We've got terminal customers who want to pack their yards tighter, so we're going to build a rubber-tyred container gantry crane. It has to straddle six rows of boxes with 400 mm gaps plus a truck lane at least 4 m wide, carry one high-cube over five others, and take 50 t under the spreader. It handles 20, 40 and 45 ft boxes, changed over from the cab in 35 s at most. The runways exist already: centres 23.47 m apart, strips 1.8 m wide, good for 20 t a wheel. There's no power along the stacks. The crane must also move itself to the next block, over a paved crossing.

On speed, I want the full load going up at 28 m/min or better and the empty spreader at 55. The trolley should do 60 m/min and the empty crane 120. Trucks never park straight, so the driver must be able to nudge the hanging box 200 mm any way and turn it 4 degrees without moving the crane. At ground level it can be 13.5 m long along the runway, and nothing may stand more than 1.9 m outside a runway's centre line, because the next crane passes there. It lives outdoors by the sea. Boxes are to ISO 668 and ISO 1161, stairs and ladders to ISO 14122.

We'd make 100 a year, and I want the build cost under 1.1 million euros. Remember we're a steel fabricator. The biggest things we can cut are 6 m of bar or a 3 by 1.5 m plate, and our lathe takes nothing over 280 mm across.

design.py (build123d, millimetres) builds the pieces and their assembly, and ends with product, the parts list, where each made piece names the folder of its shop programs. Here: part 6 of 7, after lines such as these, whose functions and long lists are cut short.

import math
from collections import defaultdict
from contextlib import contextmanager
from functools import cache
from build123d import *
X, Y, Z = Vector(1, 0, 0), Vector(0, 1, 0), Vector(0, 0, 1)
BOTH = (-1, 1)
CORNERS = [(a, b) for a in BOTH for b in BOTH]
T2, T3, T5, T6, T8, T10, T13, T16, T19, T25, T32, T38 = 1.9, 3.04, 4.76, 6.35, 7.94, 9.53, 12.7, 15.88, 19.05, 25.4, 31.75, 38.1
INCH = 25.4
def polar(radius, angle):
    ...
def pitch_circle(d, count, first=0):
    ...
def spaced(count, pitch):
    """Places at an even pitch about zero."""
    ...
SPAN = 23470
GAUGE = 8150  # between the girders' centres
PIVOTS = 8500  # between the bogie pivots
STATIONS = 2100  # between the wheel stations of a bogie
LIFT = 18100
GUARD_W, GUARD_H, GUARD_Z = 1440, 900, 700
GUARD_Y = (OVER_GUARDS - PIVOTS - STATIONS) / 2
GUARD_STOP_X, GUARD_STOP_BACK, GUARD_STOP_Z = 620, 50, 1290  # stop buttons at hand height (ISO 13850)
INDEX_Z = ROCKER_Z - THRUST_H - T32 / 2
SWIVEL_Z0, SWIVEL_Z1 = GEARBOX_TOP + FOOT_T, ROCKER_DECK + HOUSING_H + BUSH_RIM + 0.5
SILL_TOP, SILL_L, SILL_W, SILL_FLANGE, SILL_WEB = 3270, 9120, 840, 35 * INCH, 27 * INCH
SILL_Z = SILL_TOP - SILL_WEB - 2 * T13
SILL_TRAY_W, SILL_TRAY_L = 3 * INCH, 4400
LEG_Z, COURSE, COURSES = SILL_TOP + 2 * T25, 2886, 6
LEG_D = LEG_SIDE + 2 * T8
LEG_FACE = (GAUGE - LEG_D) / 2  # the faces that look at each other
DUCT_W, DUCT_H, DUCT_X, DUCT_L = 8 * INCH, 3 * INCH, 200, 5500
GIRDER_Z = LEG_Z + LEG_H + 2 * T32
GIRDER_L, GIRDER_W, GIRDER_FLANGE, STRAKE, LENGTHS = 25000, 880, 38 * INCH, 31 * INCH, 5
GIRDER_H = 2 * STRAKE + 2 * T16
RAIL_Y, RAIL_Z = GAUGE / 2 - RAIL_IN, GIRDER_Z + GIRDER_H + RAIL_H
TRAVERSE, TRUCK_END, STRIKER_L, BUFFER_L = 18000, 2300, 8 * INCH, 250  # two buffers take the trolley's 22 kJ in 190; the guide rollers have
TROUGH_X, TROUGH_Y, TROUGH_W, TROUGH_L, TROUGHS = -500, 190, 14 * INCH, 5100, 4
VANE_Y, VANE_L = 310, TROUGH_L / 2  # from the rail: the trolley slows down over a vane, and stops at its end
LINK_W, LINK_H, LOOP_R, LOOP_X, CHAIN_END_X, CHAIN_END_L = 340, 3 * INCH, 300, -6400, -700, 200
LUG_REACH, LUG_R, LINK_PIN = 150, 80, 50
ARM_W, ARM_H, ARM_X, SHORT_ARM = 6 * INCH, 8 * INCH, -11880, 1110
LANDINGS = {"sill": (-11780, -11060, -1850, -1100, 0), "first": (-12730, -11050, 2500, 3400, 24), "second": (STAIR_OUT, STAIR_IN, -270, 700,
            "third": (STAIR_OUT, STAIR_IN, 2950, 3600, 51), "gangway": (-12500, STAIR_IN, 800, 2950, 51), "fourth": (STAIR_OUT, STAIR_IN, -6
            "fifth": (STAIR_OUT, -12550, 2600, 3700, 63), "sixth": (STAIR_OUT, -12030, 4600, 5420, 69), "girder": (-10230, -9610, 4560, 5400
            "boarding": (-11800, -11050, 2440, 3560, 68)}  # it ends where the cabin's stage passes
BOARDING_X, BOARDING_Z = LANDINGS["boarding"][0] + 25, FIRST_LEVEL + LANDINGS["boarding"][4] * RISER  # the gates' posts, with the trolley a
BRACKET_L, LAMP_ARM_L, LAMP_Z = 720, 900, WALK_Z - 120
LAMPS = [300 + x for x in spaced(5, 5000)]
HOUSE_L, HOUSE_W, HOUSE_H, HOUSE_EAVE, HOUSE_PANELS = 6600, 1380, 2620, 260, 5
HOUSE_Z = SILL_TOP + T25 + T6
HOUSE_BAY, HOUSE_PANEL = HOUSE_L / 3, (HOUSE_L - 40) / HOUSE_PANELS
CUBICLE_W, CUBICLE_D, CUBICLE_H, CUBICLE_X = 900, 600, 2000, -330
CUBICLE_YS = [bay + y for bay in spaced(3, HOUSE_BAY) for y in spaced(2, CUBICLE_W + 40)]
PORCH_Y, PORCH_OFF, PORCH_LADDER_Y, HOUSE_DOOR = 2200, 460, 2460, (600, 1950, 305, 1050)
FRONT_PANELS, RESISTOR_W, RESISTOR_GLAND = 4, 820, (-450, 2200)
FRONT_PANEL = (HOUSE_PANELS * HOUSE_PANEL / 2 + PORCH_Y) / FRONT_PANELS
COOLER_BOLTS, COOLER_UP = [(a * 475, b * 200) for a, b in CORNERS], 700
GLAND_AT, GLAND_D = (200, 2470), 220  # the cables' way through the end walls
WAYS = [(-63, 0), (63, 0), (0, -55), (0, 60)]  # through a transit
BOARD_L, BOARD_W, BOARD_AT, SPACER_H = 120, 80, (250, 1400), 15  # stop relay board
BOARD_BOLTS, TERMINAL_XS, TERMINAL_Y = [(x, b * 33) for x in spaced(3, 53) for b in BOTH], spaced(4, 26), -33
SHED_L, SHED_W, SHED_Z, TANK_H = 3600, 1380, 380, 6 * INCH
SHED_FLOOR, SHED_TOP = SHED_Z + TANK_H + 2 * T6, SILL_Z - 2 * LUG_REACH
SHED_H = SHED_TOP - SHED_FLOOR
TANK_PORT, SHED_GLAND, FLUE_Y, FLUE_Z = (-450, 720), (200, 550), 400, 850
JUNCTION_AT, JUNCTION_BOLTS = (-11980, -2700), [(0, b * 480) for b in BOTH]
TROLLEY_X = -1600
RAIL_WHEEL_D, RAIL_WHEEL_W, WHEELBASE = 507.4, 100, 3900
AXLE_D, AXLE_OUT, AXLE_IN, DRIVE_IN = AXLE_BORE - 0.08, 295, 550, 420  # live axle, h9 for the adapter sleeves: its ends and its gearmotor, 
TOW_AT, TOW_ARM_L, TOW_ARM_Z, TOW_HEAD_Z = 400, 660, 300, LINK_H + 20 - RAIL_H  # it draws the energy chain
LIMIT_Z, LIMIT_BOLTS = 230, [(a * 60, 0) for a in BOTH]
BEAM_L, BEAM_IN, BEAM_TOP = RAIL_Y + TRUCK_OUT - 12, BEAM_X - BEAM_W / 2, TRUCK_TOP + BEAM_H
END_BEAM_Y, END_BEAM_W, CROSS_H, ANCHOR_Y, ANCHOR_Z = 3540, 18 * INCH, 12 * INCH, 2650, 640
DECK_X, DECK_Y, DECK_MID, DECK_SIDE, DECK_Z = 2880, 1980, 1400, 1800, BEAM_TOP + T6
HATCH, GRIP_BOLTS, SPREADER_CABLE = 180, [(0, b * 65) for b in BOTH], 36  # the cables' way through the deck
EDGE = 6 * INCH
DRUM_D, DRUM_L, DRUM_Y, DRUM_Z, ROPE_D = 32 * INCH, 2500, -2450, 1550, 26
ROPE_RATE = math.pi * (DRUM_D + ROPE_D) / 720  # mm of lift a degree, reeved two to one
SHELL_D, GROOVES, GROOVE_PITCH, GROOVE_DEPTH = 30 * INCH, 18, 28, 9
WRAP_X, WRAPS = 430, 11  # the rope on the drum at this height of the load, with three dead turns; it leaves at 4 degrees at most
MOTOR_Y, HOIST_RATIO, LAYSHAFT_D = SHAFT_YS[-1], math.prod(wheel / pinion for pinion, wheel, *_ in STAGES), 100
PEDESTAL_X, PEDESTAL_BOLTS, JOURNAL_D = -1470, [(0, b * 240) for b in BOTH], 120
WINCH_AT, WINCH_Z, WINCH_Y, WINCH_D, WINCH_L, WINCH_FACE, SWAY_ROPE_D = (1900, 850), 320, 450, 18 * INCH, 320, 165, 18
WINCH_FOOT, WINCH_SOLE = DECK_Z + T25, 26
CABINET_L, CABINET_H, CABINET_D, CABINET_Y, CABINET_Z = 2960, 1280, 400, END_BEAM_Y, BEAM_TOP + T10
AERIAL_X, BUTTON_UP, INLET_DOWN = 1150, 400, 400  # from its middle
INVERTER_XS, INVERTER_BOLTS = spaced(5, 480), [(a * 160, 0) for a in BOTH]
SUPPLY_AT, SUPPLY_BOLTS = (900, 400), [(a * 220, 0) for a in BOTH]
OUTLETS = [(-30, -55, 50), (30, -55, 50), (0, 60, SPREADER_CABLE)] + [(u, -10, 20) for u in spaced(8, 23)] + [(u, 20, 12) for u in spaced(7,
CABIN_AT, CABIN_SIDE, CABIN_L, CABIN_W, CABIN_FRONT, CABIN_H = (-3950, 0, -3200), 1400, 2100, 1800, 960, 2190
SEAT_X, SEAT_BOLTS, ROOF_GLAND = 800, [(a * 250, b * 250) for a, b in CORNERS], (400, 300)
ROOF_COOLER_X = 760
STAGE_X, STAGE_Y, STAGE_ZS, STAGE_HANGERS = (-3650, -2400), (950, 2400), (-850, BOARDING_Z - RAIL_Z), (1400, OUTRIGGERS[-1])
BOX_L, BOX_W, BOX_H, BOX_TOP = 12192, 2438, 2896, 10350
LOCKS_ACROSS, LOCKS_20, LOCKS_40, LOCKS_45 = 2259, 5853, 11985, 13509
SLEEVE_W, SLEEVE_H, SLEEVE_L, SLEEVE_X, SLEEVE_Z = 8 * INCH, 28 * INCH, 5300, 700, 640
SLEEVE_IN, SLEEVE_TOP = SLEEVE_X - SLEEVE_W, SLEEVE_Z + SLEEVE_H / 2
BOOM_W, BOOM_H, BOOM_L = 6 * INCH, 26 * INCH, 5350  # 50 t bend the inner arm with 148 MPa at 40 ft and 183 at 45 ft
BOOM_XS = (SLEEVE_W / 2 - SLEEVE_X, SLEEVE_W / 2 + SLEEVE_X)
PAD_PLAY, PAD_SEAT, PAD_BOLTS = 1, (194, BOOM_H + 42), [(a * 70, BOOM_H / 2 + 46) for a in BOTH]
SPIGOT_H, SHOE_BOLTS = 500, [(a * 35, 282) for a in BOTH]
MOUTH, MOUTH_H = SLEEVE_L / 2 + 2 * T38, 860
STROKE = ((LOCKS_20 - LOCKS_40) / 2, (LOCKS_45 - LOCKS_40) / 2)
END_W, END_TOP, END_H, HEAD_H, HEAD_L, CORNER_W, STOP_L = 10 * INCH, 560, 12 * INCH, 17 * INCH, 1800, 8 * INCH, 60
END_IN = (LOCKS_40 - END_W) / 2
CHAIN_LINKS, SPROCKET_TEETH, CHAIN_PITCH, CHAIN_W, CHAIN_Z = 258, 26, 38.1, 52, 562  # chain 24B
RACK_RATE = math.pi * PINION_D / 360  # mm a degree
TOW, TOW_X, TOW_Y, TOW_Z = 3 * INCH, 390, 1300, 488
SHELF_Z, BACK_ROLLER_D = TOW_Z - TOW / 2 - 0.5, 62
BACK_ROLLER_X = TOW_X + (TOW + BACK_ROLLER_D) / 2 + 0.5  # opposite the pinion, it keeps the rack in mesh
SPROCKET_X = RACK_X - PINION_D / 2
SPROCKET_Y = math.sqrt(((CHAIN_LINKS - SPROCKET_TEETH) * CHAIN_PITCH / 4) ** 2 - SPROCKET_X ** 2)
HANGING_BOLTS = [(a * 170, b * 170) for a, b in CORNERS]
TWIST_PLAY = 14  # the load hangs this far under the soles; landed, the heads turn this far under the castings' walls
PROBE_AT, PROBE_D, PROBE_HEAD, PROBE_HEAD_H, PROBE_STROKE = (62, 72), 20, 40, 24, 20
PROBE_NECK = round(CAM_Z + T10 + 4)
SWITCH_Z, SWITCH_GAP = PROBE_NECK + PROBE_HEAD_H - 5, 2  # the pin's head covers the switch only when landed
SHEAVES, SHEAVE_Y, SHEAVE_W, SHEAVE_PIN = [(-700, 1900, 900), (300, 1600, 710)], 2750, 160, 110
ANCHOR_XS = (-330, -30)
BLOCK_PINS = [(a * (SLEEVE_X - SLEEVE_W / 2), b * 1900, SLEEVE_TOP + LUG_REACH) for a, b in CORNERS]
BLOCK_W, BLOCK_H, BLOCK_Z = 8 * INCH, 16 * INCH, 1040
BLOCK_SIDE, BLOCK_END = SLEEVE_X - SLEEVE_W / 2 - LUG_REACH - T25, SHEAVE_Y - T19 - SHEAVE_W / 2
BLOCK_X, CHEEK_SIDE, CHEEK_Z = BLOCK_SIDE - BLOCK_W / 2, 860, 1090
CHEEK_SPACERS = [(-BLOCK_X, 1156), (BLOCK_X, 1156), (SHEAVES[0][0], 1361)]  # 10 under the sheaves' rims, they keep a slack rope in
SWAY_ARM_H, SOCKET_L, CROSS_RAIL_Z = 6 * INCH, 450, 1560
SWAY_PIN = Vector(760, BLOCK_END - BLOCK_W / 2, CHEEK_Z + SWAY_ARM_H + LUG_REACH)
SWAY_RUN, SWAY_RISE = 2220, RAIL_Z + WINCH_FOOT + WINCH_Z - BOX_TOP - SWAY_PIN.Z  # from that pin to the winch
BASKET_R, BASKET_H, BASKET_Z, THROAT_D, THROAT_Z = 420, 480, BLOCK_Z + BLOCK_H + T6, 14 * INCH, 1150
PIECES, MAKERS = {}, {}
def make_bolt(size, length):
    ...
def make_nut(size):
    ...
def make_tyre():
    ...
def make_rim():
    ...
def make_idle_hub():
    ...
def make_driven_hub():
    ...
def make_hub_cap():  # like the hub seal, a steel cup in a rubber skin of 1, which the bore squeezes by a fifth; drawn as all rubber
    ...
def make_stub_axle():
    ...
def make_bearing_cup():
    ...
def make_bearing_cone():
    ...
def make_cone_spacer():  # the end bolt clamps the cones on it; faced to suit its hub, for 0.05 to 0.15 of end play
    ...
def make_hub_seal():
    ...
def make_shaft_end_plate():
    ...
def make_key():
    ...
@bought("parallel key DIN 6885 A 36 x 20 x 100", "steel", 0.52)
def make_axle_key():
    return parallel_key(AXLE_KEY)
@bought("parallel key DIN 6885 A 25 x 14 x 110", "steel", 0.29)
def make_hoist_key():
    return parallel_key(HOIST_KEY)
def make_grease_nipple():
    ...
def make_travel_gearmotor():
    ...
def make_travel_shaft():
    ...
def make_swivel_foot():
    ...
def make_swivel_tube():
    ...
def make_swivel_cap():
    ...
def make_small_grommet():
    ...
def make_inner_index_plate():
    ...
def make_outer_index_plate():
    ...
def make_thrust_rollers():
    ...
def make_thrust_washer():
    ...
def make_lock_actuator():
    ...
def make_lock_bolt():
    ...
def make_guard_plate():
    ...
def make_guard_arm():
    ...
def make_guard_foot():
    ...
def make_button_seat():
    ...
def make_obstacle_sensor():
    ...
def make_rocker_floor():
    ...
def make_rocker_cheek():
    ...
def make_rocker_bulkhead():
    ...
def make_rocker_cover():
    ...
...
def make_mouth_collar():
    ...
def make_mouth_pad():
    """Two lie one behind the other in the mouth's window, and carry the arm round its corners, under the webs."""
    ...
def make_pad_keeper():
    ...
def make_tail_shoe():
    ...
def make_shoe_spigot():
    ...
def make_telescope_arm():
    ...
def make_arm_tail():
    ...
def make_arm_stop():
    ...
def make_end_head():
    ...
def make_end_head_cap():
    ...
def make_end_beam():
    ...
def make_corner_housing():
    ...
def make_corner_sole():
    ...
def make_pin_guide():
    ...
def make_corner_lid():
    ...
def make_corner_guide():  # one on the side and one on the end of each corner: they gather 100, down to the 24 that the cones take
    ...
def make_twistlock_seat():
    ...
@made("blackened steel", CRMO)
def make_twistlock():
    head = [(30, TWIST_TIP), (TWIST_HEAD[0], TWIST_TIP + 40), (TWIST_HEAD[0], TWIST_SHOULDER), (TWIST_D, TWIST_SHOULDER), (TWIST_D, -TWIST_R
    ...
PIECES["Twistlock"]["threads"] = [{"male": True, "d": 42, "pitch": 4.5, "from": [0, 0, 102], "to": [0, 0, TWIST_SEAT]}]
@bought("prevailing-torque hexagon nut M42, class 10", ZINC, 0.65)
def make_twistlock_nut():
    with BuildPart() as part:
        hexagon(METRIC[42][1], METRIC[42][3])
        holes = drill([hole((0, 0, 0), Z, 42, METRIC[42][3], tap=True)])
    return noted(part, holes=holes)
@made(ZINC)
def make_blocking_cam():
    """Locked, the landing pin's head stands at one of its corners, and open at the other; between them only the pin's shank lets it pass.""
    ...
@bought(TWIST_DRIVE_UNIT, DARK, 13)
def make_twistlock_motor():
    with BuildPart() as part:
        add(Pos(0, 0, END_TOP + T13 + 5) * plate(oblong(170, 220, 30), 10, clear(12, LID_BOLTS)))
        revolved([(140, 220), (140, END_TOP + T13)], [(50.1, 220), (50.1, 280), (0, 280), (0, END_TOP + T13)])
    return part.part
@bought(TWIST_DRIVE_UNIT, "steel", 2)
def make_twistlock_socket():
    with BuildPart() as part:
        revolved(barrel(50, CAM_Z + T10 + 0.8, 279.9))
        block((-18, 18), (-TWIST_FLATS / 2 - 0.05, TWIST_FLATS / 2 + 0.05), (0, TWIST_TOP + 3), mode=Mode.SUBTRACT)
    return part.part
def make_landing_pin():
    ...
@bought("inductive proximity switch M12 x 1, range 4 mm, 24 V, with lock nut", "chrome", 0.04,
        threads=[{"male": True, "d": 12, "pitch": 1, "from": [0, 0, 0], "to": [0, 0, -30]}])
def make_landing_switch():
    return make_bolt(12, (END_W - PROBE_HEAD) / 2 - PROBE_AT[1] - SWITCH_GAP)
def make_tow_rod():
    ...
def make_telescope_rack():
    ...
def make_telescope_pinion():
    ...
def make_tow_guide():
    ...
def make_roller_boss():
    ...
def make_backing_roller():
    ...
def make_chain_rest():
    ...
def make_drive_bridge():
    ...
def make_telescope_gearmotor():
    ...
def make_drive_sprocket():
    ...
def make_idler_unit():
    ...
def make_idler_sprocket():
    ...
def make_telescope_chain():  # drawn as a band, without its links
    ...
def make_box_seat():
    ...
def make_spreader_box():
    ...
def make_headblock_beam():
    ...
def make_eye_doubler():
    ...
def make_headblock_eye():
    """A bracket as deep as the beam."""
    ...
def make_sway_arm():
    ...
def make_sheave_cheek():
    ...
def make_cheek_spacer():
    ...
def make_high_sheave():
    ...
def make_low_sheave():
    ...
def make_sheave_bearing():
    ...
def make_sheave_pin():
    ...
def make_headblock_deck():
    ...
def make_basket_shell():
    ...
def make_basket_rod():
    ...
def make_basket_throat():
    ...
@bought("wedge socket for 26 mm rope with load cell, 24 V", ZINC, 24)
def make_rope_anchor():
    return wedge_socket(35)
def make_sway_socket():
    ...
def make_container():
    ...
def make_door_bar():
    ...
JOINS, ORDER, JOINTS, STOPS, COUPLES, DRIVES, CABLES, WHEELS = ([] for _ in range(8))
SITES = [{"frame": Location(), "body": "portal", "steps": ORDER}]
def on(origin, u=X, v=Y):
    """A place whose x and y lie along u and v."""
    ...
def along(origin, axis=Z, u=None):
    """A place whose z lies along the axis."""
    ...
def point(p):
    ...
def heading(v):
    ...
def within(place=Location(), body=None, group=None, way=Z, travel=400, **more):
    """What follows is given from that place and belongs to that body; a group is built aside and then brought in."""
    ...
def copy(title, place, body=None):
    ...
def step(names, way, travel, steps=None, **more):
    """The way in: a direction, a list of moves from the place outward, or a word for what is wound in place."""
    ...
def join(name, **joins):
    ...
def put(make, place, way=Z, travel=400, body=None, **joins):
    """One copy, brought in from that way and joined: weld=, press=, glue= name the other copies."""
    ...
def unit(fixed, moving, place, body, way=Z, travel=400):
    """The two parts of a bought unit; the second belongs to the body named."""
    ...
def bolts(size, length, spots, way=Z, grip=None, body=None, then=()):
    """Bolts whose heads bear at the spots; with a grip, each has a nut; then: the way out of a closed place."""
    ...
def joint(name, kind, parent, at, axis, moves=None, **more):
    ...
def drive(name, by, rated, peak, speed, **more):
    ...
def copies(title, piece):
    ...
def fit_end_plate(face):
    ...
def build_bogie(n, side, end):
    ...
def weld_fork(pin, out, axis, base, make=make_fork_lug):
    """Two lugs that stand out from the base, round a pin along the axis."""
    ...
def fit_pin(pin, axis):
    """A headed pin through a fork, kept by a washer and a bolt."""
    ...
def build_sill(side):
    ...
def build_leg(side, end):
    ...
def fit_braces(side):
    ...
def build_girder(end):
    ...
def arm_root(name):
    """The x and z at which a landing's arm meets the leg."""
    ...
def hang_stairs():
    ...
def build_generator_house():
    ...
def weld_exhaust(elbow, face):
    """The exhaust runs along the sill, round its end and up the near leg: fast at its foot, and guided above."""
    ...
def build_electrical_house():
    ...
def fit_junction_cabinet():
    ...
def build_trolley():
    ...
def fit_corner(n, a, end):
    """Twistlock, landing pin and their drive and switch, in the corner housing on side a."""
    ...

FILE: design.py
def build_spreader_end(n):
    name, tail, glides = f"telescope {n}", END_IN - BOOM_L, [(x, b) for x in BOOM_XS for b in (1, -1)]
    with within(body=name, group=f"spreader end {n}", way=Y, travel=4000):
        beam = put(make_end_beam, Pos(0, LOCKS_40 / 2, END_TOP - END_H / 2))
        head = put(make_end_head, Pos(0, LOCKS_40 / 2, END_TOP + HEAD_H / 2), weld=beam)
        for a, x in zip(BOTH, BOOM_XS):
            put(make_end_head_cap, on((a * (HEAD_L + T6) / 2, LOCKS_40 / 2, END_TOP + HEAD_H / 2), Y, Z), X * a, weld=head)
            arm = put(make_telescope_arm, on((x, END_IN - BOOM_L / 2, SLEEVE_Z), Y, X), -Y, weld=[beam, head])
            cap = put(make_arm_tail, on((x, tail - T25 / 2, SLEEVE_Z), X, Z), -Y, weld=arm)
            put(make_shoe_spigot, on((x, tail - T25 - T38 / 2, SLEEVE_Z), X, Z), -Y, weld=cap)
            stops = [put(make_arm_stop, on((x, y, SLEEVE_Z - (BOOM_H + T13) / 2), Y, X), -Z, weld=arm)  # on the flange that the load compresses
                    for y in (MOUTH + T13 - STROKE[0] + STOP_L / 2, SLEEVE_L / 2 - STROKE[1] - STOP_L / 2)]
        tow = put(make_tow_rod, on((TOW_X, (END_IN + TOW_Y) / 2, TOW_Z), Y, X), -Y, weld=beam)
        rack = put(make_telescope_rack, Pos(0, 0, TOW_Z), -X, weld=tow)
        soles = {}
        for a in BOTH:
            with within(Pos(a * LOCKS_ACROSS / 2, LOCKS_40 / 2, 0)):
                housing = put(make_corner_housing, on((0, 0, (END_TOP + T38) / 2), Z, X), X * a, weld=beam)
                with within(group=f"corner sole {2 * n - (a < 0)}", way=-Z):
                    soles[a] = put(make_corner_sole, Pos(0, 0, T38 / 2))
                    put(make_pin_guide, on((a * PROBE_AT[0], PROBE_AT[1], (T38 + PROBE_NECK - PROBE_STROKE) / 2), Z, X), weld=soles[a])
                join(soles[a], weld=housing)
                put(make_corner_guide, on((0, (END_W + T13) / 2, 0), -Z, -X), Y, weld=housing)
                put(make_corner_guide, on((a * (CORNER_W + T13) / 2, 0, 0), -Z, Y * a), X * a, weld=housing)
                put(make_corner_lid, Pos(0, 0, END_TOP + T13 / 2), weld=housing)
        for k, a in enumerate(BOTH):
            with within(Pos(a * LOCKS_ACROSS / 2, LOCKS_40 / 2, 0)):
                put(make_twistlock_seat, along((0, 0, T38), -Z), travel=600, press=soles[a])
                put(make_landing_pin, Pos(a * PROBE_AT[0], PROBE_AT[1], -TWIST_PLAY), [Z * 130, Vector(-a * PROBE_AT[0], -PROBE_AT[1]), Z * 500],
                        body=f"landing pin {2 * n - 1 + k}")
                fit_corner(2 * n - 1 + k, a, name)
        for x, b in glides:
            put(make_tail_shoe, on((x, tail - T25 - T38 / 2, SLEEVE_Z), X, Z * b), -Y)
            bolts(16, 60, [(x + u, tail - T25 - T38, SLEEVE_Z + b * v) for u, v in SHOE_BOLTS], -Y)
    for x, b in glides:
        pad, _ = [put(make_mouth_pad, on((x, MOUTH - T38 + y, SLEEVE_Z), X, Z * b), [Y * 100, Z * b * 400]) for y in spaced(2, T38)]
        keeper = put(make_pad_keeper, on((x, MOUTH + T13 / 2, SLEEVE_Z), X, Z * b), Z * b)
        bolts(16, 40, [(x + u, MOUTH + T13, SLEEVE_Z + b * v) for u, v in PAD_BOLTS], Y)
    joint(name, "slide", "spreader", (0, MOUTH, SLEEVE_Z), Y, range=list(STROKE))
    STOPS.extend({"joint": name, "at": at, "between": [stop, met]} for at, stop, met in zip(STROKE, stops, (keeper, pad)))
    return rack


def fit_telescope(n, name, housing, shaft, **more):
    """One end of the spreader, and the shaft whose pinion moves it."""
    rack = build_spreader_end(n)
    with within(Pos(SPROCKET_X, SPROCKET_Y, 0)):
        hanging = unit(housing, shaft, Pos(), name, travel=700)
        bolts(16, 40, [(x, y, SLEEVE_TOP + T19 + 12) for x, y in HANGING_BOLTS])
        pinion = put(make_telescope_pinion, Pos(0, 0, TOW_Z), -Z, body=name, press=hanging[1])  # its locking assembly clamps it
        joint(name, "hinge", "spreader", (0, 0, CHAIN_Z), Z, **more)
    COUPLES.append({"follows": f"telescope {n}", "drive": name, "ratio": RACK_RATE, "between": [rack, pinion], "unit": True})  # an open pair, bought as a set and drawn without teeth
    return hanging


def sway_end(a, b):
    """The pin of that corner's sway rope, the pin's axis and the rope's direction."""
    lead = Vector(a, -b).normalized() * SWAY_RUN + Z * SWAY_RISE
    return Vector(a * SWAY_PIN.X, b * SWAY_PIN.Y, SWAY_PIN.Z), Vector(a, b).normalized(), lead.normalized()


def build_headblock():
    middle = BLOCK_Z + BLOCK_H / 2
    with within(group="headblock"):
        beams = [put(make_headblock_beam, on((a * BLOCK_X, 0, middle), Y, X)) for a in BOTH]
        deck = put(make_headblock_deck, Pos(0, 0, BASKET_Z - T6 / 2), weld=beams)
        for pin in BLOCK_PINS:
            out = X * math.copysign(1, pin[0])
            doubler = put(make_eye_doubler, on(out * (BLOCK_SIDE + T25 / 2) + Vector(0, pin[1], middle), Y, Z), out, weld=beams[pin[0] > 0])
            put(make_headblock_eye, on(pin, out, Z), out, weld=doubler)
        with within(Pos(0, 0, BASKET_Z)):
            shell = put(make_basket_shell, Pos(0, 0, BASKET_H / 2), weld=deck)
            rods = [put(make_basket_rod, on((0, 0, 0), (*way, 0), Z), weld=shell) for way in pitch_circle(2, 8, 22.5)]
            put(make_basket_throat, on((0, 0, THROAT_Z), Z, X), weld=rods)
        for b in BOTH:
            with within(on((0, b * SHEAVE_Y, 0), X * -b, Z)):
                inner = put(make_sheave_cheek, Pos(0, 0, -(SHEAVE_W + T19) / 2), weld=beams)
                spacers = [put(make_cheek_spacer, on((x, z, 0), Z, X), weld=inner) for x, z in CHEEK_SPACERS]
                put(make_sheave_cheek, Pos(0, 0, (SHEAVE_W + T19) / 2), weld=spacers)
                put(make_grab_rail, on((0, CROSS_RAIL_Z, -SHEAVE_W / 2 - T19), X, -Z), -Z, weld=inner)
            put(make_grab_rail, on((BLOCK_X, b * 1930, BLOCK_Z + BLOCK_H), Y, Z), weld=beams[1])
            for a, beam in zip(BOTH, beams):
                arm = put(make_sway_arm, Pos(a * (CHEEK_SIDE + BLOCK_SIDE) / 2, b * SWAY_PIN.Y, CHEEK_Z + SWAY_ARM_H / 2), X * a, weld=[beam, inner])
                pin, axis, _ = sway_end(a, b)
                weld_fork(pin, Z, axis, arm, make_red_fork_lug)
        put(make_small_grommet, along(Z * (BASKET_Z - T6), -Z), -Z, press=deck)
        for pin, axis, lead in (sway_end(*corner) for corner in CORNERS):
            put(make_sway_socket, on(pin, -lead, lead.cross(axis)), lead)
            fit_pin(pin, axis)
        for n, (b, (make, (x, z, _))) in enumerate((b, each) for b in BOTH for each in zip((make_high_sheave, make_low_sheave), SHEAVES)):
            with within(on((0, b * SHEAVE_Y, 0), X * -b, Z) * Pos(x, z, 0)):
                unit(make_sheave_bearing, make, Pos(), f"sheave {n + 1}", Y, 700)
                put(make_sheave_pin, Pos(0, 0, -SHEAVE_W / 2 - T19), -Z, 220)
                fit_end_plate(SHEAVE_W / 2 + T19)
                joint(f"sheave {n + 1}", "hinge", "spreader", (0, 0, 0), Z * math.copysign(1, -x))
    for pin in BLOCK_PINS:
        fit_pin(pin, Y * math.copysign(1, pin[1]))


def at_corners(name, value):
    """That joint of all four corners of the spreader."""
    return {f"{name} {n}": value for n in range(1, 5)}


def build_spreader():
    with within(Pos(TROLLEY_X, 0, BOX_TOP), "spreader"):
        joint("hoist", "cord", "trolley", (0, 0, RAIL_Z + BEAM_TOP - BOX_TOP), -Z, "spreader", range=[BOX_TOP - LIFT, BOX_TOP])
        with within(group="spreader", way=-Z):
            with within(group="spreader frame"):
                inner = [put(make_sleeve, on((a * (SLEEVE_X - SLEEVE_W / 2), 0, SLEEVE_Z), Y, X)) for a in BOTH]
                for b in BOTH:
                    put(make_sleeve_tie, Pos(0, b * (SLEEVE_L - END_W) / 2, SLEEVE_TOP - 7.5 * INCH), weld=inner)
                    put(make_drive_bridge, on((b * SPROCKET_X, b * SPROCKET_Y, SLEEVE_TOP + T19 / 2), X * b, Y * b), weld=inner)
                    put(make_chain_rest, Pos(0, b * SPROCKET_Y / 3, CHAIN_Z - (CHAIN_W + T8) / 2), weld=inner)
                twins = []
                for a, sleeve in zip(BOTH, inner):
                    outer = put(make_sleeve, on((a * (SLEEVE_X + SLEEVE_W / 2), 0, SLEEVE_Z), Y, X), X * a, weld=sleeve)
                    twins.append([sleeve, outer])
                    shelf = put(make_tow_guide, on((a * SLEEVE_IN, 0, SHELF_Z), Y * -a, X * -a), -Z, weld=sleeve)
                    put(make_roller_boss, Pos(a * BACK_ROLLER_X, a * SPROCKET_Y, SHELF_Z - T6 - T25 / 2), -Z, weld=shelf)
                    for b in BOTH:
                        with within(on((a * SLEEVE_X + b * SLEEVE_W / 2, b * (MOUTH - T38), SLEEVE_Z), X * b, -Z)):
                            put(make_mouth_collar, Pos(0, 0, T38 / 2), weld=put(make_mouth_plate, Pos(0, 0, -T38 / 2), weld=[sleeve, outer]))
                put(make_box_seat, on((SLEEVE_X, 900, SLEEVE_TOP + T16 / 2), Y, -X), weld=[sleeve, outer])
                for pin in BLOCK_PINS:
                    weld_fork(pin, Z, Y * math.copysign(1, pin[0]), twins[pin[0] > 0], make_saddle_lug)
            for a in BOTH:
                put(make_backing_roller, Pos(a * BACK_ROLLER_X, a * SPROCKET_Y, SHELF_Z), [Z * 50, X * -a * 300, Z * -500])
                for x in BOOM_XS:
                    put(make_grease_nipple, Pos(a * x, 0, SLEEVE_TOP))
            gearmotor = fit_telescope(1, "drive sprocket", make_telescope_gearmotor, make_drive_sprocket, range=[end / RACK_RATE for end in STROKE])
            with within(Rot(0, 0, 180)):
                idler = fit_telescope(2, "idler sprocket", make_idler_unit, make_idler_sprocket)
            chain = put(make_telescope_chain, Pos(0, 0, CHAIN_Z), "threaded")
            put(make_spreader_box, on((SLEEVE_X, 900, SLEEVE_TOP + T16), Y, -X))
            bolts(12, 20, [(SLEEVE_X, 900 + b * 290, SLEEVE_TOP + T16 + 6) for b in BOTH])
            build_headblock()
        COUPLES.append({"follows": "idler sprocket", "drive": "drive sprocket", "between": [idler[1], gearmotor[1]], "belt": chain})
        drive("drive sprocket", gearmotor, 4500, 7000, 62)  # 36 Nm x 140 x 0.9; 20 to 45 ft in 30 s, and the encoder finds 40 ft within 2 mm
        with within(Pos(0, 0, -TWIST_PLAY), "container"):
            load = [copy(make_container.title, Pos())] + [copy(make_door_bar.title, Pos(x, 50 - BOX_L / 2, 0)) for x in spaced(4, 400)]
            step(load, -Z, 500)
        joint("container", "slide", "spreader", (0, 0, 0), -Z, range=[0, 3000], loose=True, after=at_corners("landing pin", -TWIST_PLAY) | at_corners("twistlock", 90))
    COUPLES.append({"follows": "hoist", "drive": "drum 1", "ratio": ROPE_RATE, "drum": "Drum drive disc-1"})


# ---------------------------------------------------------------- Ropes and cables

def rope(d, *stations, finish="steel"):
    """A rope through (body, point, direction)."""
    CABLES.append({"d": d, "finish": finish, "through": [[body, point(at), heading(Vector(way).normalized())] for body, at, way in stations]})


def cable(d, *route):
    """A cable along the route's corners, which it rounds; a name in the route is the body that carries what follows."""
    corners, body = [], SITES[-1]["body"]
    for item in route:
        if isinstance(item, str):
            body = item
        elif not corners or (Vector(item) - corners[-1][1]).length > 1:
            corners.append((body, Vector(item)))
    stations = []
    for k, ((first, a), (second, b)) in enumerate(zip(corners, corners[1:])):
        bend = (b - a).normalized() * min(4 * d, 0.49 * (b - a).length)
        stations += [(first, a + bend * (k > 0), b - a), (second, b - bend * (k < len(corners) - 2), b - a)]
    rope(d, *stations, finish="#d8382c rubber" if SITES[-1]["body"] in ("trolley", "spreader") else "black rubber")


def reeve(winches):
    top, low = Vector(TROLLEY_X, 0, RAIL_Z), Vector(TROLLEY_X, 0, BOX_TOP)
    for b in BOTH:
        for a, (x, z, d), anchor in zip(BOTH, SHEAVES, ANCHOR_XS):
            hub, out = low + Vector(-b * x, b * SHEAVE_Y, z), X * -b * a
            lap = [("spreader", hub + (out * u - Z * v) * d / 2, -Z * u - out * v) for u, v in (polar(1, 45 * k) for k in range(5))]
            rope(ROPE_D, ("trolley", top + out * (WRAP_X + (WRAPS + 0.5) * GROOVE_PITCH) + Vector(0, b * ((DRUM_D + ROPE_D) / 2 - DRUM_Y), DRUM_Z), -Z), *lap,
                 ("trolley", top + Vector(-b * anchor, b * ANCHOR_Y, ANCHOR_Z - LUG_REACH - SOCKET_L), Z))
    for (a, b), drum in winches.items():
        pin, _, lead = sway_end(a, b)
        rope(SWAY_ROPE_D, ("trolley", drum, -lead), ("spreader", low + pin + lead * SOCKET_L, -lead))


def wire_portal():
    mid, face, gland = SPAN / 2, SPAN / 2 + CUBICLE_X + CUBICLE_D / 2 + 12, HOUSE_Z + GLAND_AT[1]
    station_z, sill_end, duct_y = (SILL_Z + SILL_TOP) / 2, SILL_L / 2 + 100, (GAUGE + LEG_D + DUCT_H) / 2 - 2
    control, rectifier, gantry, *hoists, resistor = CUBICLE_YS

    def leave(y, end, u, v):
        """From the top of the cubicle at y, out through that end wall, and down the house's outer corner."""
        back, x, z, out, gap = mid + CUBICLE_X + 200, mid + GLAND_AT[0] + u, gland + v, mid + 720 + u + 2 * v, end * (3560 - u / 2)
        return [(back, y, HOUSE_Z + CUBICLE_H), (back, y, z), (x, y, z), (x, gap, z), (out, gap, z), (out, gap, HOUSE_Z + 300)]

    for u, v in WAYS[:2]:  # generator to rectifier
        way = leave(rectifier - 4 * u, -1, u, v)[:-1]
        wall = SHED_FLOOR + SHED_H / 2 + SHED_GLAND[1]
        cable(60, *way, (*way[-1][:2], wall), (way[-1][0], -2080 + u, wall), (mid + 200 + u, -2080 + u, wall), (mid + 200 + u, -1200, wall),
                (mid + 200 + u, -1200, SHED_FLOOR + T25 + 1130))
    y, z = SHED_L / 4 + 725, SHED_FLOOR + T25 + 50
    cable(20, (mid - 450, y, z), (mid - 450, y, z + 450), (mid - 610, y, z + 450), (mid - 610, 500, z + 450), (mid - 330, 500, z + 450))
    for a, b in zip(CUBICLE_YS, CUBICLE_YS[1:-1]):  # DC link and fieldbus
        x, z = mid + CUBICLE_X, HOUSE_Z + CUBICLE_H
        cable(50, (x, a + 200, z), (x, a + 200, z + 300), (x, b - 200, z + 300), (x, b - 200, z))
    for u, v in WAYS[:2]:  # braking chopper to resistor
        x, z = mid + RESISTOR_GLAND[0] + u, HOUSE_Z + RESISTOR_GLAND[1] + v
        cable(60, (x, rectifier, HOUSE_Z + CUBICLE_H), (x, rectifier, z), (x, resistor + CUBICLE_W / 2 - RESISTOR_W, z))
    for y in spaced(2, FRONT_PANEL):  # air conditioners
        y, z = PORCH_Y - 2 * FRONT_PANEL + y - 220, HOUSE_Z + HOUSE_H / 2 + COOLER_UP + 100
        cable(12, (face - 60, control, HOUSE_Z + CUBICLE_H), (face - 60, control, z), (face - 60, y, z), (mid + HOUSE_W / 2 + T3, y, z))
    for k, u in enumerate(TERMINAL_XS):  # stop board: supply, two chains, contactor
        x, y, z = mid + BOARD_AT[0] + u, SPACER_H + 7 - HOUSE_PANELS * HOUSE_PANEL / 2, HOUSE_Z + BOARD_AT[1] + TERMINAL_Y
        cable(8, (x, y, z), (x, y, z - 200), (x, control + 20 * k, z - 200), (face, control + 20 * k, z - 200))
    for end in BOTH:  # power-side corners
        way = leave(gantry + end * 200, end, *WAYS[3])[:-1]
        cable(45, *way, (*way[-1][:2], station_z), (way[-1][0], end * sill_end, station_z), (mid + 100, end * sill_end, station_z))

    def climb(side, end, u=0):
        """Up a leg's duct and round the flanges to the girder's web."""
        x = side * (mid + DUCT_X) + u
        return [(x, end * duct_y, LEG_Z + 150), (x, end * duct_y, GIRDER_Z - 400), (x, end * (duct_y + 170), GIRDER_Z - 150),
                (x, end * (duct_y + 170), GIRDER_Z + 250)]

    way = leave(gantry - 300, -1, *WAYS[2])  # over the near girder to the stair side
    down = climb(-1, -1)[::-1]
    cabinet = Vector(JUNCTION_AT[0] - 150, JUNCTION_AT[1], LEG_Z + 150)
    cable(60, *way, (way[-1][0], -duct_y, LEG_Z + 150), *climb(1, -1), (mid - 400, -duct_y, GIRDER_Z + 1050), (400 - mid, -duct_y, GIRDER_Z + 1050), *down,
          (-mid - 720, -duct_y, cabinet.Z), (-mid - 720, cabinet.Y, cabinet.Z), cabinet)
    for end in BOTH:
        start = cabinet + Vector(0, end * 250, -80)
        tray = -(SPAN + SILL_W + SILL_TRAY_W) / 2
        cable(45, start, (-mid - 620, start.Y, start.Z), (tray, start.Y + end * 200, station_z + 150), (tray, start.Y + end * 500, station_z),
                (tray, end * SILL_TRAY_L, station_z), (tray - 50, end * sill_end, station_z), (-mid - 100, end * sill_end, station_z))
    y, z = LANDINGS["boarding"][2] + 65, BOARDING_Z + 850  # the boarding gate's lock, up the far leg's inner side
    top = leg_width(BOARDING_Z - LEG_Z) / 2 - mid + 10
    x, arm = arm_root("boarding")[0], arm_root("boarding")[1] - ARM_H / 2 - 10
    cable(10, (100 - mid, sill_end, station_z), (560 - mid, sill_end, station_z), (560 - mid, LEG_FACE + 30, LEG_Z + 100), (top, LEG_FACE + 30, BOARDING_Z - 400),
            (top, LEG_FACE - 40, BOARDING_Z - 400), (x, LEG_FACE - 40, arm), (x, y, arm), (BOARDING_X - 60, y, arm), (BOARDING_X - 60, y, z + 50),
            (BOARDING_X - 25, y, z + 50))
    bed, tow = GIRDER_Z + GIRDER_H + 4 + LINK_H / 2, Vector(TROLLEY_X + TOW_AT, 0, RAIL_Z + TOW_HEAD_Z + LINK_H / 2)

    def chain(lane):
        """Along the energy chain, from its fixed end to the tow head."""
        loop = [(LOOP_X - u, lane, bed + LOOP_R - v) for v, u in (polar(LOOP_R / math.cos(math.pi / 8), 22.5 + 45 * k) for k in range(4))]
        return [(CHAIN_END_X - CHAIN_END_L / 2, lane, bed), "trolley", *loop, (LOOP_X + 300, lane, bed + 2 * LOOP_R), (LOOP_X + 1400, lane, tow.Z),
                (tow.X - CHAIN_END_L / 2, lane, tow.Z)]

    for b in BOTH:
        cable(LINK_H, *chain(GAUGE / 2 + TROUGH_Y + b * (LINK_W - LINK_H) / 2))
    for y, (u, v) in zip((*hoists, rectifier), WAYS):  # to the trolley
        lane, x = GAUGE / 2 + TROUGH_Y - u, GIRDER_L / 2 - 300 + u
        way, beam = leave(y, 1, u, v), Vector(TROLLEY_X - 2100 - u, BEAM_L + T10 + 35, RAIL_Z + BEAM_TOP - 200 + u)
        inlet = Vector(TROLLEY_X + INVERTER_XS[0] - 140, CABINET_Y - u, RAIL_Z + CABINET_Z + CABINET_H / 2 - INLET_DOWN + v)
        cable(60, *way, (way[-1][0], duct_y, LEG_Z + 150), *climb(1, 1, u), (x, duct_y + 170, GIRDER_Z + 900), (x, duct_y + 170, bed + 200),
              (x, lane, bed + 200), (x - 900, lane, bed), *chain(lane), (tow.X + 450, lane, tow.Z), (tow.X + 450, lane, beam.Z), (tow.X + 450, beam.Y, beam.Z),
              beam, (beam.X, inlet.Y, inlet.Z), inlet)
    for end in BOTH:  # floodlights, from lamp to lamp
        y, z = end * ((GAUGE + GIRDER_W) / 2 + LAMP_ARM_L + 5), GIRDER_Z + LAMP_Z - 25
        runs = [(a + 100, b - 100) for a, b in zip(LAMPS, LAMPS[1:])]
        for a, b in runs:
            cable(12, (a, y, z), (a, y - end * 150, z - 90), (b, y - end * 150, z - 90), (b, y, z))
        cable(12, (LAMPS[-1] + 100, y, z), (LAMPS[-1] + 100, y - end * 150, z - 90), climb(1, end)[-1])
    for n, (side, end) in enumerate(CORNERS):
        rocker = f"rocker {n + 1}"
        for k, b in enumerate((1, -1)):
            turn = f"turn {2 * n + 1 + k}"
            with within(on((side * mid, (end * PIVOTS + b * STATIONS) / 2, 0), X * -b, Y * -b)):
                y = b * ((end * PIVOTS + b * STATIONS) / 2 - end * sill_end)

                def drop(x):
                    """From the corner station, round the pivot lugs if need be, to above the swivel tube."""
                    return ["portal", (x, y, station_z - 160), (x, y, 2350 + x)] + [(560, y, 2350 + x), (560, 300, 2350 + x)] * (b != end)

                side_hole = SWIVEL_Z0 + 150
                cable(20, *drop(20), turn, (0, 0, 2370), (0, 0, side_hole), (0, 230, side_hole), (200, 330, side_hole), (200, 500, side_hole), (200, 500, 1060))
                cable(10, "portal", (70, y, station_z - 160), (70, y, 2420), (520, y, 2420), rocker, (520, 850, INDEX_Z), (0, 850, INDEX_Z), (0, 700, INDEX_Z))
                if b == end:
                    cable(10, turn, (220, 500, 1030), (290, 500, 1030), (290, -450, GUARD_Z + 250), (0, -450, GUARD_Z + 250),
                            (0, 70 + T10 - GUARD_Y, GUARD_Z + 250))
                    for a in BOTH:  # stop buttons
                        x, y, z = a * (GUARD_STOP_X + 35), GUARD_STOP_BACK + T10 - GUARD_Y, GUARD_Z + 330
                        cable(8, turn, (220, 480, 1000), (305, 480, 1000), (305, y, z), (x, y, z), (x, y, GUARD_STOP_Z - 40))


def wire_trolley():
    with within(Pos(TROLLEY_X, 0, RAIL_Z), "trolley"):
        slots = iter(OUTLETS)

        def outlet(y):
            """Out of the cabinet's end, and along the deck as far as y."""
            u, v, _ = next(slots)
            z, x = CABINET_Z + CABINET_H / 2 - INLET_DOWN + v, 1960 + u
            return [(INVERTER_XS[-1] + 140, CABINET_Y + u, z), (x, CABINET_Y + u, z), (x, 2900, DECK_Z + 90 + v),
                    (x, max(y, 1500 - u), DECK_Z + 90 + v)], u, DECK_Z + 90 + v

        def inboard():
            """On between the hoist and the winch, to the middle of the deck."""
            way, u, z = outlet(0)
            return [*way, (800 + u, 1500 - u, z)], 800 + u, z

        for b in BOTH:  # hoist motors with their brakes
            way, x, z = inboard()
            cable(50, *way, (x, b * 900, z), (-b * 360, b * 900, z), (-b * 360, b * 1100, DRUM_Z + 270), (-b * 360, -b * (MOTOR_Y + 160), DRUM_Z + 270))
            cable(12, (-b * 570, -b * MOTOR_Y, DRUM_Z + 300), (-b * 800, -b * MOTOR_Y, DRUM_Z + 450), (-b * 1900, -b * MOTOR_Y, DRUM_Z + 450),
                    (-b * 1900, -b * MOTOR_Y, DRUM_Z + 210))
        way, x, z = inboard()
        cable(SPREADER_CABLE, *way, (x, 0, z), (0, 0, z + 200), (0, 0, BEAM_TOP))
        for a, b in CORNERS:  # sway winches
            way, x, z = inboard()
            out = Vector(a, b).normalized()
            tail = Vector(a * WINCH_AT[0], b * WINCH_AT[1], WINCH_FOOT + WINCH_Z) - out * 800
            cable(20, *way, (x, b * 120, z), (a * 1050, b * 120, z), tail - out * 150, tail)
        for a, b in CORNERS:  # trolley motors
            tail = Vector(a * (WHEELBASE / 2 + 40), b * (RAIL_Y - DRIVE_IN - 700), RAIL_WHEEL_D / 2)
            way, x, z = inboard()
            hatch = (95 + a * 20, b * 30)
            cable(20, *way, (x, b * 30, z), (*hatch, z), (*hatch, 480), (tail.X, b * 2200, 480), (tail.X, b * 2350, tail.Z), tail)
        for b in BOTH:  # the cabin's two consoles
            way, x, z = inboard()
            gland = Vector(CABIN_AT) + Vector(ROOF_GLAND[0], b * ROOF_GLAND[1])
            cable(12, *way, (x, b * 260, z), (-95, b * 260, z), (-95, b * 20, z), (-95, b * 20, 400), (-1500, b * 100, 400), (gland.X, b * 100, -700),
                    (gland.X, gland.Y, -700),
                  gland + Z * 600, gland + Vector(SEAT_X - 200 - ROOF_GLAND[0], 0, 600))
        x, z = 20 - T5 - CABINET_L / 2, CABINET_Z + CABINET_H / 2  # stop button, through its stud
        cable(8, (x, CABINET_Y, z + BUTTON_UP), (x + 100, CABINET_Y, z + BUTTON_UP), (x + 100, CABINET_Y, z), (INVERTER_XS[0] - 140, CABINET_Y, z))
        x, y, z = SUPPLY_AT[0], CABINET_Y + 100, CABINET_Z + CABINET_H / 2 + SUPPLY_AT[1]  # the 24 V supply, and the cabinet's air conditioner
        cable(12, (x, y, CABINET_Z + 800), (x, y, z - 110))
        cable(12, (x - 180, y, z), (240, y, z), (240, y, z - 350), (240, CABINET_Y + CABINET_D / 2, z - 350))
        way, _, z = outlet(2750)  # drum limit switches, and from them the load cells
        cable(12, *way, (way[-1][0], -DRUM_Y, DRUM_Z), (265 - PEDESTAL_X, -DRUM_Y, DRUM_Z))
        way, x, z = inboard()
        cable(12, *way, (x, -700, z), (-800, -700, z), (-1950, -1800, z), (-1950, DRUM_Y, DRUM_Z), (PEDESTAL_X - 265, DRUM_Y, DRUM_Z))
        for b in BOTH:
            for k, x in enumerate(ANCHOR_XS):
                start = Vector(b * (150 + 40 * k - PEDESTAL_X), b * (80 - DRUM_Y), DRUM_Z)
                cable(12, start, (start.X, b * 2950, DRUM_Z), (b * 1200, b * 2950, DRUM_Z - 200), (b * 1200, b * 2950, 250 + 20 * k),
                        (-b * x, b * 2950, 250 + 20 * k), (-b * x, b * (ANCHOR_Y + 66 + 3 * k), 250 + 20 * k))
        way, _, _ = outlet(0)  # the trolley's limit switches
        cable(12, *way[:2], (way[1][0], RAIL_Y + VANE_Y, 700), (0, RAIL_Y + VANE_Y, 700), (0, RAIL_Y + VANE_Y, LIMIT_Z + 20))
        roof = Vector(CABIN_AT) + Vector(ROOF_COOLER_X + 270, 0, CABIN_H + T6 + 240)  # the cabin's air conditioner
        gate = Vector(BOARDING_X + TRAVERSE / 2, STAGE_Y[1] - 35, STAGE_ZS[1] + 1050)  # and the lock of its stage's gate
        hanger, under_stage = (STAGE_X[1] + EDGE - 15, STAGE_HANGERS[1] + 70), STAGE_ZS[0] - 140
        for y, *rest in ((0, (-1500, 0, 400), roof + Vector(25, 0, 150), roof + X * 25, roof),
                         (50, (-1300, hanger[1], 400), (*hanger, 400), (*hanger, under_stage), (gate.X, gate.Y, under_stage), gate)):
            way, x, z = inboard()
            cable(12, *way, (x, 290, z), (-120, 290, z), (-120, y, z), (-120, y, 400), *rest)


def wire_spreader():
    with within(Pos(TROLLEY_X, 0, BOX_TOP), "spreader"):
        box, side = Vector(SLEEVE_X, 900, SLEEVE_TOP + 140), SLEEVE_X - 140
        coil = [("spreader", (*polar(330, 90 * k), BASKET_Z + 430 - 10 * k), polar(1, 90 * k + 90)) for k in range(23)]  # enough to reach the ground
        rope(SPREADER_CABLE, ("trolley", Z * (RAIL_Z + BEAM_TOP - BOX_TOP), -Z), ("spreader", Z * (BASKET_Z + THROAT_Z - 150), -Z), *coil,
                ("spreader", Z * BASKET_Z, -Z), finish="black rubber")
        cable(SPREADER_CABLE, Z * BASKET_Z, Z * 960, (200, 200, 960), (440, 200, 960), (560, 200, box.Z), (SLEEVE_X, 350, box.Z), box - Y * 260)
        cable(16, (side, 1000, box.Z), (side - 80, 1000, box.Z), (side - 80, 1000, 850), (SPROCKET_X, 1700, 850), (SPROCKET_X, SPROCKET_Y - 145, 850))
        for n, b in ((1, 1), (2, -1)):
            top = END_TOP + HEAD_H + 20
            for a in BOTH:
                lock = Vector(a * LOCKS_ACROSS / 2, b * LOCKS_40 / 2)
                start = box + Vector(90 + 15 * a, b * 260, -100)
                lane = start.X + 120  # outside the sheave cheeks; from the mouth on a spiral cable, drawn straight
                cable(16, start, (lane, b * 2300, start.Z), (lane, b * MOUTH, SLEEVE_TOP + 130), f"telescope {n}", (lane, b * (END_IN - 50), top + 90),
                        (lane, lock.Y, top), (lock.X, lock.Y, top), lock + Z * (END_TOP + T13 + 10))
                x, y, z = lock.X + a * PROBE_AT[0], lock.Y + b * END_W / 2, SWITCH_Z
                cable(8, f"telescope {n}", (x, lock.Y, END_TOP + T13 + 10), (x, lock.Y, END_TOP + 90), (x, y + b * 60, END_TOP + 90), (x, y + b * 60, z),
                        (x, y + b * 8, z))

def erect():
    """The crane, in the order in which it goes together."""
    for n, (side, end) in enumerate(CORNERS):
        build_bogie(n + 1, side, end)
    for side in BOTH:
        build_sill(side)
    faces = {corner: build_leg(*corner) for corner in CORNERS}
    for side in BOTH:
        fit_braces(side)
    weld_exhaust(build_generator_house(), faces[1, -1][-1])
    build_electrical_house()
    fit_junction_cabinet()
    for end in BOTH:
        build_girder(end)
    hang_stairs()
    winches = build_trolley()
    build_spreader()
    reeve(winches)
    wire_portal()
    wire_trolley()
    wire_spreader()
    for title, make in MAKERS.items():  # a bought unit lists its tapped holes
        taps = [h for h in getattr(make(), "sizes", {}).get("holes", ()) if h["pitch"]]
        if taps and "bought" in PIECES[title]:
            PIECES[title]["threads"] = PIECES[title].get("threads",
                    []) + [{"male": False, "d": h["d"], "pitch": h["pitch"], "from": list(h["at"]), "to": list(h["at"] + h["way"] * h["depth"])} for h in taps]


def lowered(drop):
    """The drums, winches and sheaves with the load that far below where it is drawn."""
    paid = math.hypot(SWAY_RISE + drop, SWAY_RUN) - math.hypot(SWAY_RISE, SWAY_RUN)
    return ({f"drum {n}": drop / ROPE_RATE for n in (1, 2)} | {f"sway winch {n + 1}": math.degrees(2 * paid / (WINCH_D + SWAY_ROPE_D)) for n in range(4)}
            | {f"sheave {n + 1}": math.degrees(2 * drop / d) for n, (_, _, d) in enumerate(2 * SHEAVES)})


if __name__ == "__main__":
    erect()
    assembly = Compound(children=[
        *copies("Rocker floor", make_rocker_floor()),  # Rocker floor
        *copies("Rocker cheek", make_rocker_cheek()),  # Rocker cheek
        *copies("Rocker bulkhead", make_rocker_bulkhead()),  # Rocker bulkhead
        *copies("Swivel housing", make_swivel_housing()),  # Swivel housing
        *copies("Nose end", make_nose_end()),  # Nose end
        *copies("Nose side", make_nose_side()),  # Nose side
        *copies("Nose top", make_nose_top()),  # Nose top
        *copies("Housing collar", make_housing_collar()),  # Housing collar
        *copies("Rocker cover", make_rocker_cover()),  # Rocker cover
        *copies("Pivot bush", make_pivot_bush()),  # Pivot bush
        *copies("Grease nipple", make_grease_nipple()),  # Grease nipple
        *copies("Swivel bush", make_swivel_bush()),  # Swivel bush
        *copies("Travel gearmotor", make_travel_gearmotor()),  # Travel gearmotor
        *copies("Travel shaft", make_travel_shaft()),  # Travel shaft
        *copies("Swivel foot", make_swivel_foot()),  # Swivel foot
        *copies("Swivel tube", make_swivel_tube()),  # Swivel tube
        *copies("Inner index plate", make_inner_index_plate()),  # Inner index plate
        *copies("Bolt M24x90", make_bolt(24, 90)),  # Bolt M24x90
        *copies("Thrust rollers", make_thrust_rollers()),  # Thrust rollers
        *copies("Thrust washer", make_thrust_washer()),  # Thrust washer
        *copies("Key", make_key()),  # Key
        *copies("Driven hub", make_driven_hub()),  # Driven hub
        *copies("Shaft end plate", make_shaft_end_plate()),  # Shaft end plate
        *copies("Bolt M24x50", make_bolt(24, 50)),  # Bolt M24x50
        *copies("Rim", make_rim()),  # Rim
        *copies("Tyre", make_tyre()),  # Tyre
        *copies("Bolt M20x50", make_bolt(20, 50)),  # Bolt M20x50
        *copies("Hub cap", make_hub_cap()),  # Hub cap
        *copies("Stub axle", make_stub_axle()),  # Stub axle
        *copies("Bolt M20x60", make_bolt(20, 60)),  # Bolt M20x60
        *copies("Idle hub", make_idle_hub()),  # Idle hub
        *copies("Bearing cup", make_bearing_cup()),  # Bearing cup
        *copies("Bearing cone", make_bearing_cone()),  # Bearing cone
        *copies("Cone spacer", make_cone_spacer()),  # Cone spacer
        *copies("Hub seal", make_hub_seal()),  # Hub seal
        *copies("Swivel cap", make_swivel_cap()),  # Swivel cap
        *copies("Small grommet", make_small_grommet()),  # Small grommet
        *copies("Bolt M12x30", make_bolt(12, 30)),  # Bolt M12x30
        *copies("Lock actuator", make_lock_actuator()),  # Lock actuator
        *copies("Lock bolt", make_lock_bolt()),  # Lock bolt
        *copies("Bolt M16x40", make_bolt(16, 40)),  # Bolt M16x40
        *copies("Outer index plate", make_outer_index_plate()),  # Outer index plate
        *copies("Guard foot", make_guard_foot()),  # Guard foot
        *copies("Guard arm", make_guard_arm()),  # Guard arm
        *copies("Guard plate", make_guard_plate()),  # Guard plate
        *copies("Button seat", make_button_seat()),  # Button seat
        *copies("Stop button", make_stop_button()),  # Stop button
        *copies("Nut M12", make_nut(12)),  # Nut M12
        *copies("Obstacle sensor", make_obstacle_sensor()),  # Obstacle sensor
        *copies("Bolt M8x14", make_bolt(8, 14)),  # Bolt M8x14
        *copies("Sill flange", make_sill_flange()),  # Sill flange
        *copies("Sill diaphragm", make_sill_diaphragm()),  # Sill diaphragm
        *copies("Sill end", make_sill_end()),  # Sill end
        *copies("Sill web", make_sill_web()),  # Sill web
        *copies("Foot flange", make_foot_flange()),  # Foot flange
        *copies("Pivot lug", make_pivot_lug()),  # Pivot lug
        *copies("Rocker stop", make_rocker_stop()),  # Rocker stop
        *copies("Step bearer", make_step_bearer()),  # Step bearer
        *copies("Sill landing", make_sill_landing()),  # Sill landing
        *copies("Stanchion", make_stanchion()),  # Stanchion
        *copies("Railing 480", make_railing_480()),  # Railing 480
        *copies("Toe plate 480", make_toe_plate_480()),  # Toe plate 480
        *copies("Sill tray", make_sill_tray()),  # Sill tray
        *copies("Ladder stay", make_ladder_stay()),  # Ladder stay
        *copies("Ladder rail", make_ladder_rail()),  # Ladder rail
        *copies("Rung", make_rung()),  # Rung
        *copies("Hoop spacer", make_hoop_spacer()),  # Hoop spacer
        *copies("Cage hoop", make_cage_hoop()),  # Cage hoop
        *copies("Cage bar", make_cage_bar()),  # Cage bar
        *copies("Junction seat", make_junction_seat()),  # Junction seat
        *copies("Pivot pin", make_pivot_pin()),  # Pivot pin
        *copies("Keeper plate", make_keeper_plate()),  # Keeper plate
        *copies("Corner station", make_corner_station()),  # Corner station
        *copies("House bearer", make_house_bearer()),  # House bearer
        *copies("Fork lug", make_fork_lug()),  # Fork lug
        *copies("Exhaust rest", make_exhaust_rest()),  # Exhaust rest
        *copies("Porch stay", make_porch_stay()),  # Porch stay
        *copies("Arrest rail", make_arrest_rail()),  # Arrest rail
        *copies("Leg plate a", make_leg_plate_a()),  # Leg plate a
        *copies("Leg plate b", make_leg_plate_b()),  # Leg plate b
        *copies("Leg plate c", make_leg_plate_c()),  # Leg plate c
        *copies("Leg plate d", make_leg_plate_d()),  # Leg plate d
        *copies("Leg plate e", make_leg_plate_e()),  # Leg plate e
        *copies("Leg plate f", make_leg_plate_f()),  # Leg plate f
        *copies("Leg diaphragm a", make_leg_diaphragm_a()),  # Leg diaphragm a
        *copies("Leg diaphragm b", make_leg_diaphragm_b()),  # Leg diaphragm b
        *copies("Leg diaphragm c", make_leg_diaphragm_c()),  # Leg diaphragm c
        *copies("Leg diaphragm d", make_leg_diaphragm_d()),  # Leg diaphragm d
        *copies("Leg diaphragm e", make_leg_diaphragm_e()),  # Leg diaphragm e
        *copies("Brace web", make_brace_web()),  # Brace web
        *copies("Leg side", make_leg_side()),  # Leg side
        *copies("Leg doubler", make_leg_doubler()),  # Leg doubler
        *copies("Head flange", make_head_flange()),  # Head flange
        *copies("Cable duct", make_cable_duct()),  # Cable duct
        *copies("Lifting lug", make_lifting_lug()),  # Lifting lug
        *copies("Nut M24", make_nut(24)),  # Nut M24
        *copies("Arm backing", make_arm_backing()),  # Arm backing
        *copies("Short landing arm", make_short_landing_arm()),  # Short landing arm
        *copies("Long bearer", make_long_bearer()),  # Long bearer
        *copies("First landing", make_first_landing()),  # First landing
        *copies("Railing 700", make_railing_700()),  # Railing 700
        *copies("Toe plate 700", make_toe_plate_700()),  # Toe plate 700
        *copies("Railing 1400", make_railing_1400()),  # Railing 1400
        *copies("Second landing arm", make_second_landing_arm()),  # Second landing arm
        *copies("Second landing", make_second_landing()),  # Second landing
        *copies("Fourth landing arm", make_fourth_landing_arm()),  # Fourth landing arm
        *copies("Fourth landing", make_fourth_landing()),  # Fourth landing
        *copies("Railing 1200", make_railing_1200()),  # Railing 1200
        *copies("Third landing", make_third_landing()),  # Third landing
        *copies("Short bearer", make_short_bearer()),  # Short bearer
        *copies("Gangway landing", make_gangway_landing()),  # Gangway landing
        *copies("Railing 1900", make_railing_1900()),  # Railing 1900
        *copies("Fifth landing", make_fifth_landing()),  # Fifth landing
        *copies("Boarding landing", make_boarding_landing()),  # Boarding landing
        *copies("Railing 880", make_railing_880()),  # Railing 880
        *copies("Toe plate 880", make_toe_plate_880()),  # Toe plate 880
        *copies("Boarding gate", make_boarding_gate()),  # Boarding gate
        *copies("Stage bearer", make_stage_bearer()),  # Stage bearer
        *copies("Sixth landing", make_sixth_landing()),  # Sixth landing
        *copies("Half tie", make_half_tie()),  # Half tie
        *copies("Brace cap", make_brace_cap()),  # Brace cap
        *copies("Eye", make_eye()),  # Eye
        *copies("Link pin", make_link_pin()),  # Link pin
        *copies("Pin washer", make_pin_washer()),  # Pin washer
        *copies("Half diagonal", make_half_diagonal()),  # Half diagonal
        *copies("Tank plate", make_tank_plate()),  # Tank plate
        *copies("Tank side", make_tank_side()),  # Tank side
        *copies("Tank end", make_tank_end()),  # Tank end
        *copies("Tank baffle", make_tank_baffle()),  # Tank baffle
        *copies("Tank top", make_tank_top()),  # Tank top
        *copies("Engine bed", make_engine_bed()),  # Engine bed
        *copies("Shed post", make_shed_post()),  # Shed post
        *copies("Shed header", make_shed_header()),  # Shed header
        *copies("Shed end", make_shed_end()),  # Shed end
        *copies("Shed grille", make_shed_grille()),  # Shed grille
        *copies("Red eye", make_red_eye()),  # Red eye
        *copies("Shed rail", make_shed_rail()),  # Shed rail
        *copies("Filler neck", make_filler_neck()),  # Filler neck
        *copies("Tank boss", make_tank_boss()),  # Tank boss
        *copies("Tank fitting", make_tank_fitting()),  # Tank fitting
        *copies("Cable transit", make_cable_transit()),  # Cable transit
        *copies("Generator set", make_generator_set()),  # Generator set
        *copies("Exhaust bellows", make_exhaust_bellows()),  # Exhaust bellows
        *copies("Shed flue roof", make_shed_flue_roof()),  # Shed flue roof
        *copies("Shed roof", make_shed_roof()),  # Shed roof
        *copies("Door hinge", make_door_hinge()),  # Door hinge
        *copies("Shed door", make_shed_door()),  # Shed door
        *copies("Exhaust elbow", make_exhaust_elbow()),  # Exhaust elbow
        *copies("Exhaust bend", make_exhaust_bend()),  # Exhaust bend
        *copies("Exhaust drain", make_exhaust_drain()),  # Exhaust drain
        *copies("Exhaust riser", make_exhaust_riser()),  # Exhaust riser
        *copies("Exhaust stay", make_exhaust_stay()),  # Exhaust stay
        *copies("Exhaust guide", make_exhaust_guide()),  # Exhaust guide
        *copies("Exhaust stack", make_exhaust_stack()),  # Exhaust stack
        *copies("Silencer end", make_silencer_end()),  # Silencer end
        *copies("Silencer shell", make_silencer_shell()),  # Silencer shell
        *copies("Rain cap", make_rain_cap()),  # Rain cap
        *copies("House floor", make_house_floor()),  # House floor
        *copies("House wall", make_house_wall()),  # House wall
        *copies("House post", make_house_post()),  # House post
        *copies("House partition", make_house_partition()),  # House partition
        *copies("House door", make_house_door()),  # House door
        *copies("House end", make_house_end()),  # House end
        *copies("House roof", make_house_roof()),  # House roof
        *copies("Aerial post", make_aerial_post()),  # Aerial post
        *copies("Grab rail", make_grab_rail()),  # Grab rail
        *copies("Board spacer", make_board_spacer()),  # Board spacer
        *copies("Stop board", make_stop_board()),  # Stop board
        *copies("Bolt M4x8", make_bolt(4, 8)),  # Bolt M4x8
        *copies("Control cubicle", make_control_cubicle()),  # Control cubicle
        *copies("Rectifier", make_rectifier()),  # Rectifier
        *copies("Gantry inverter", make_gantry_inverter()),  # Gantry inverter
        *copies("Hoist inverter", make_hoist_inverter()),  # Hoist inverter
        *copies("Brake resistor", make_brake_resistor()),  # Brake resistor
        *copies("Safety gate", make_safety_gate()),  # Safety gate
        *copies("House panel", make_house_panel()),  # House panel
        *copies("Cooler panel", make_cooler_panel()),  # Cooler panel
        *copies("Air conditioner", make_air_conditioner()),  # Air conditioner
        *copies("Junction cabinet", make_junction_cabinet()),  # Junction cabinet
        *copies("Girder flange", make_girder_flange()),  # Girder flange
        *copies("Girder diaphragm", make_girder_diaphragm()),  # Girder diaphragm
        *copies("Web stiffener", make_web_stiffener()),  # Web stiffener
        *copies("Girder end", make_girder_end()),  # Girder end
        *copies("Girder web", make_girder_web()),  # Girder web
        *copies("Trolley rail", make_trolley_rail()),  # Trolley rail
        *copies("Buffer stand", make_buffer_stand()),  # Buffer stand
        *copies("Stand cap", make_stand_cap()),  # Stand cap
        *copies("Walkway bracket", make_walkway_bracket()),  # Walkway bracket
        *copies("Lamp arm", make_lamp_arm()),  # Lamp arm
        *copies("Railing 2320", make_railing_2320()),  # Railing 2320
        *copies("Mast", make_mast()),  # Mast
        *copies("Mast cap", make_mast_cap()),  # Mast cap
        *copies("Wind gauge", make_wind_gauge()),  # Wind gauge
        *copies("Walkway tray", make_walkway_tray()),  # Walkway tray
        *copies("Tray rib", make_tray_rib()),  # Tray rib
        *copies("Bolt M12x20", make_bolt(12, 20)),  # Bolt M12x20
        *copies("Floodlight", make_floodlight()),  # Floodlight
        *copies("Buffer", make_buffer()),  # Buffer
        *copies("Guide angle", make_guide_angle()),  # Guide angle
        *copies("Cable trough", make_cable_trough()),  # Cable trough
        *copies("Chain seat", make_chain_seat()),  # Chain seat
        *copies("Energy chain", make_energy_chain()),  # Energy chain
        *copies("Bolt M12x60", make_bolt(12, 60)),  # Bolt M12x60
        *copies("Girder landing", make_girder_landing()),  # Girder landing
        *copies("Half stringer 24", make_half_stringer_24()),  # Half stringer 24
        *copies("Tread", make_tread()),  # Tread
        *copies("Stair hook", make_stair_hook()),  # Stair hook
        *copies("Stair rail 12", make_stair_rail_12()),  # Stair rail 12
        *copies("Knee rail 12", make_knee_rail_12()),  # Knee rail 12
        *copies("Stringer 12", make_stringer_12()),  # Stringer 12
        *copies("Stringer 15", make_stringer_15()),  # Stringer 15
        *copies("Stair rail 15", make_stair_rail_15()),  # Stair rail 15
        *copies("Knee rail 15", make_knee_rail_15()),  # Knee rail 15
        *copies("Stringer 5", make_stringer_5()),  # Stringer 5
        *copies("Stair rail 5", make_stair_rail_5()),  # Stair rail 5
        *copies("Knee rail 5", make_knee_rail_5()),  # Knee rail 5
        *copies("Stringer 6", make_stringer_6()),  # Stringer 6
        *copies("Stair rail 6", make_stair_rail_6()),  # Stair rail 6
        *copies("Knee rail 6", make_knee_rail_6()),  # Knee rail 6
        *copies("Truck beam", make_truck_beam()),  # Truck beam
        *copies("Truck cheek", make_truck_cheek()),  # Truck cheek
        *copies("Truck end", make_truck_end()),  # Truck end
        *copies("Thrust block", make_thrust_block()),  # Thrust block
        *copies("Wheel cover", make_wheel_cover()),  # Wheel cover
        *copies("Torque arm", make_torque_arm()),  # Torque arm
        *copies("Striker", make_striker()),  # Striker
        *copies("Roller bracket", make_roller_bracket()),  # Roller bracket
        *copies("Tow arm", make_tow_arm()),  # Tow arm
        *copies("Main beam right", make_main_beam_right()),  # Main beam right
        *copies("Beam cap", make_beam_cap()),  # Beam cap
        *copies("Main beam left", make_main_beam_left()),  # Main beam left
        *copies("End cross beam", make_end_cross_beam()),  # End cross beam
        *copies("Cross beam", make_cross_beam()),  # Cross beam
        *copies("Red fork lug", make_red_fork_lug()),  # Red fork lug
        *copies("Outrigger", make_outrigger()),  # Outrigger
        *copies("Edge beam", make_edge_beam()),  # Edge beam
        *copies("Cabin bearer", make_cabin_bearer()),  # Cabin bearer
        *copies("Cabin yoke", make_cabin_yoke()),  # Cabin yoke
        *copies("Cabin cross bearer", make_cabin_cross_bearer()),  # Cabin cross bearer
        *copies("Cabin post", make_cabin_post()),  # Cabin post
        *copies("Rear strut", make_rear_strut()),  # Rear strut
        *copies("Front strut", make_front_strut()),  # Front strut
        *copies("Deck plate", make_deck_plate()),  # Deck plate
        *copies("Side deck plate", make_side_deck_plate()),  # Side deck plate
        *copies("Winch pad", make_winch_pad()),  # Winch pad
        *copies("Winch gusset", make_winch_gusset()),  # Winch gusset
        *copies("Pedestal pad", make_pedestal_pad()),  # Pedestal pad
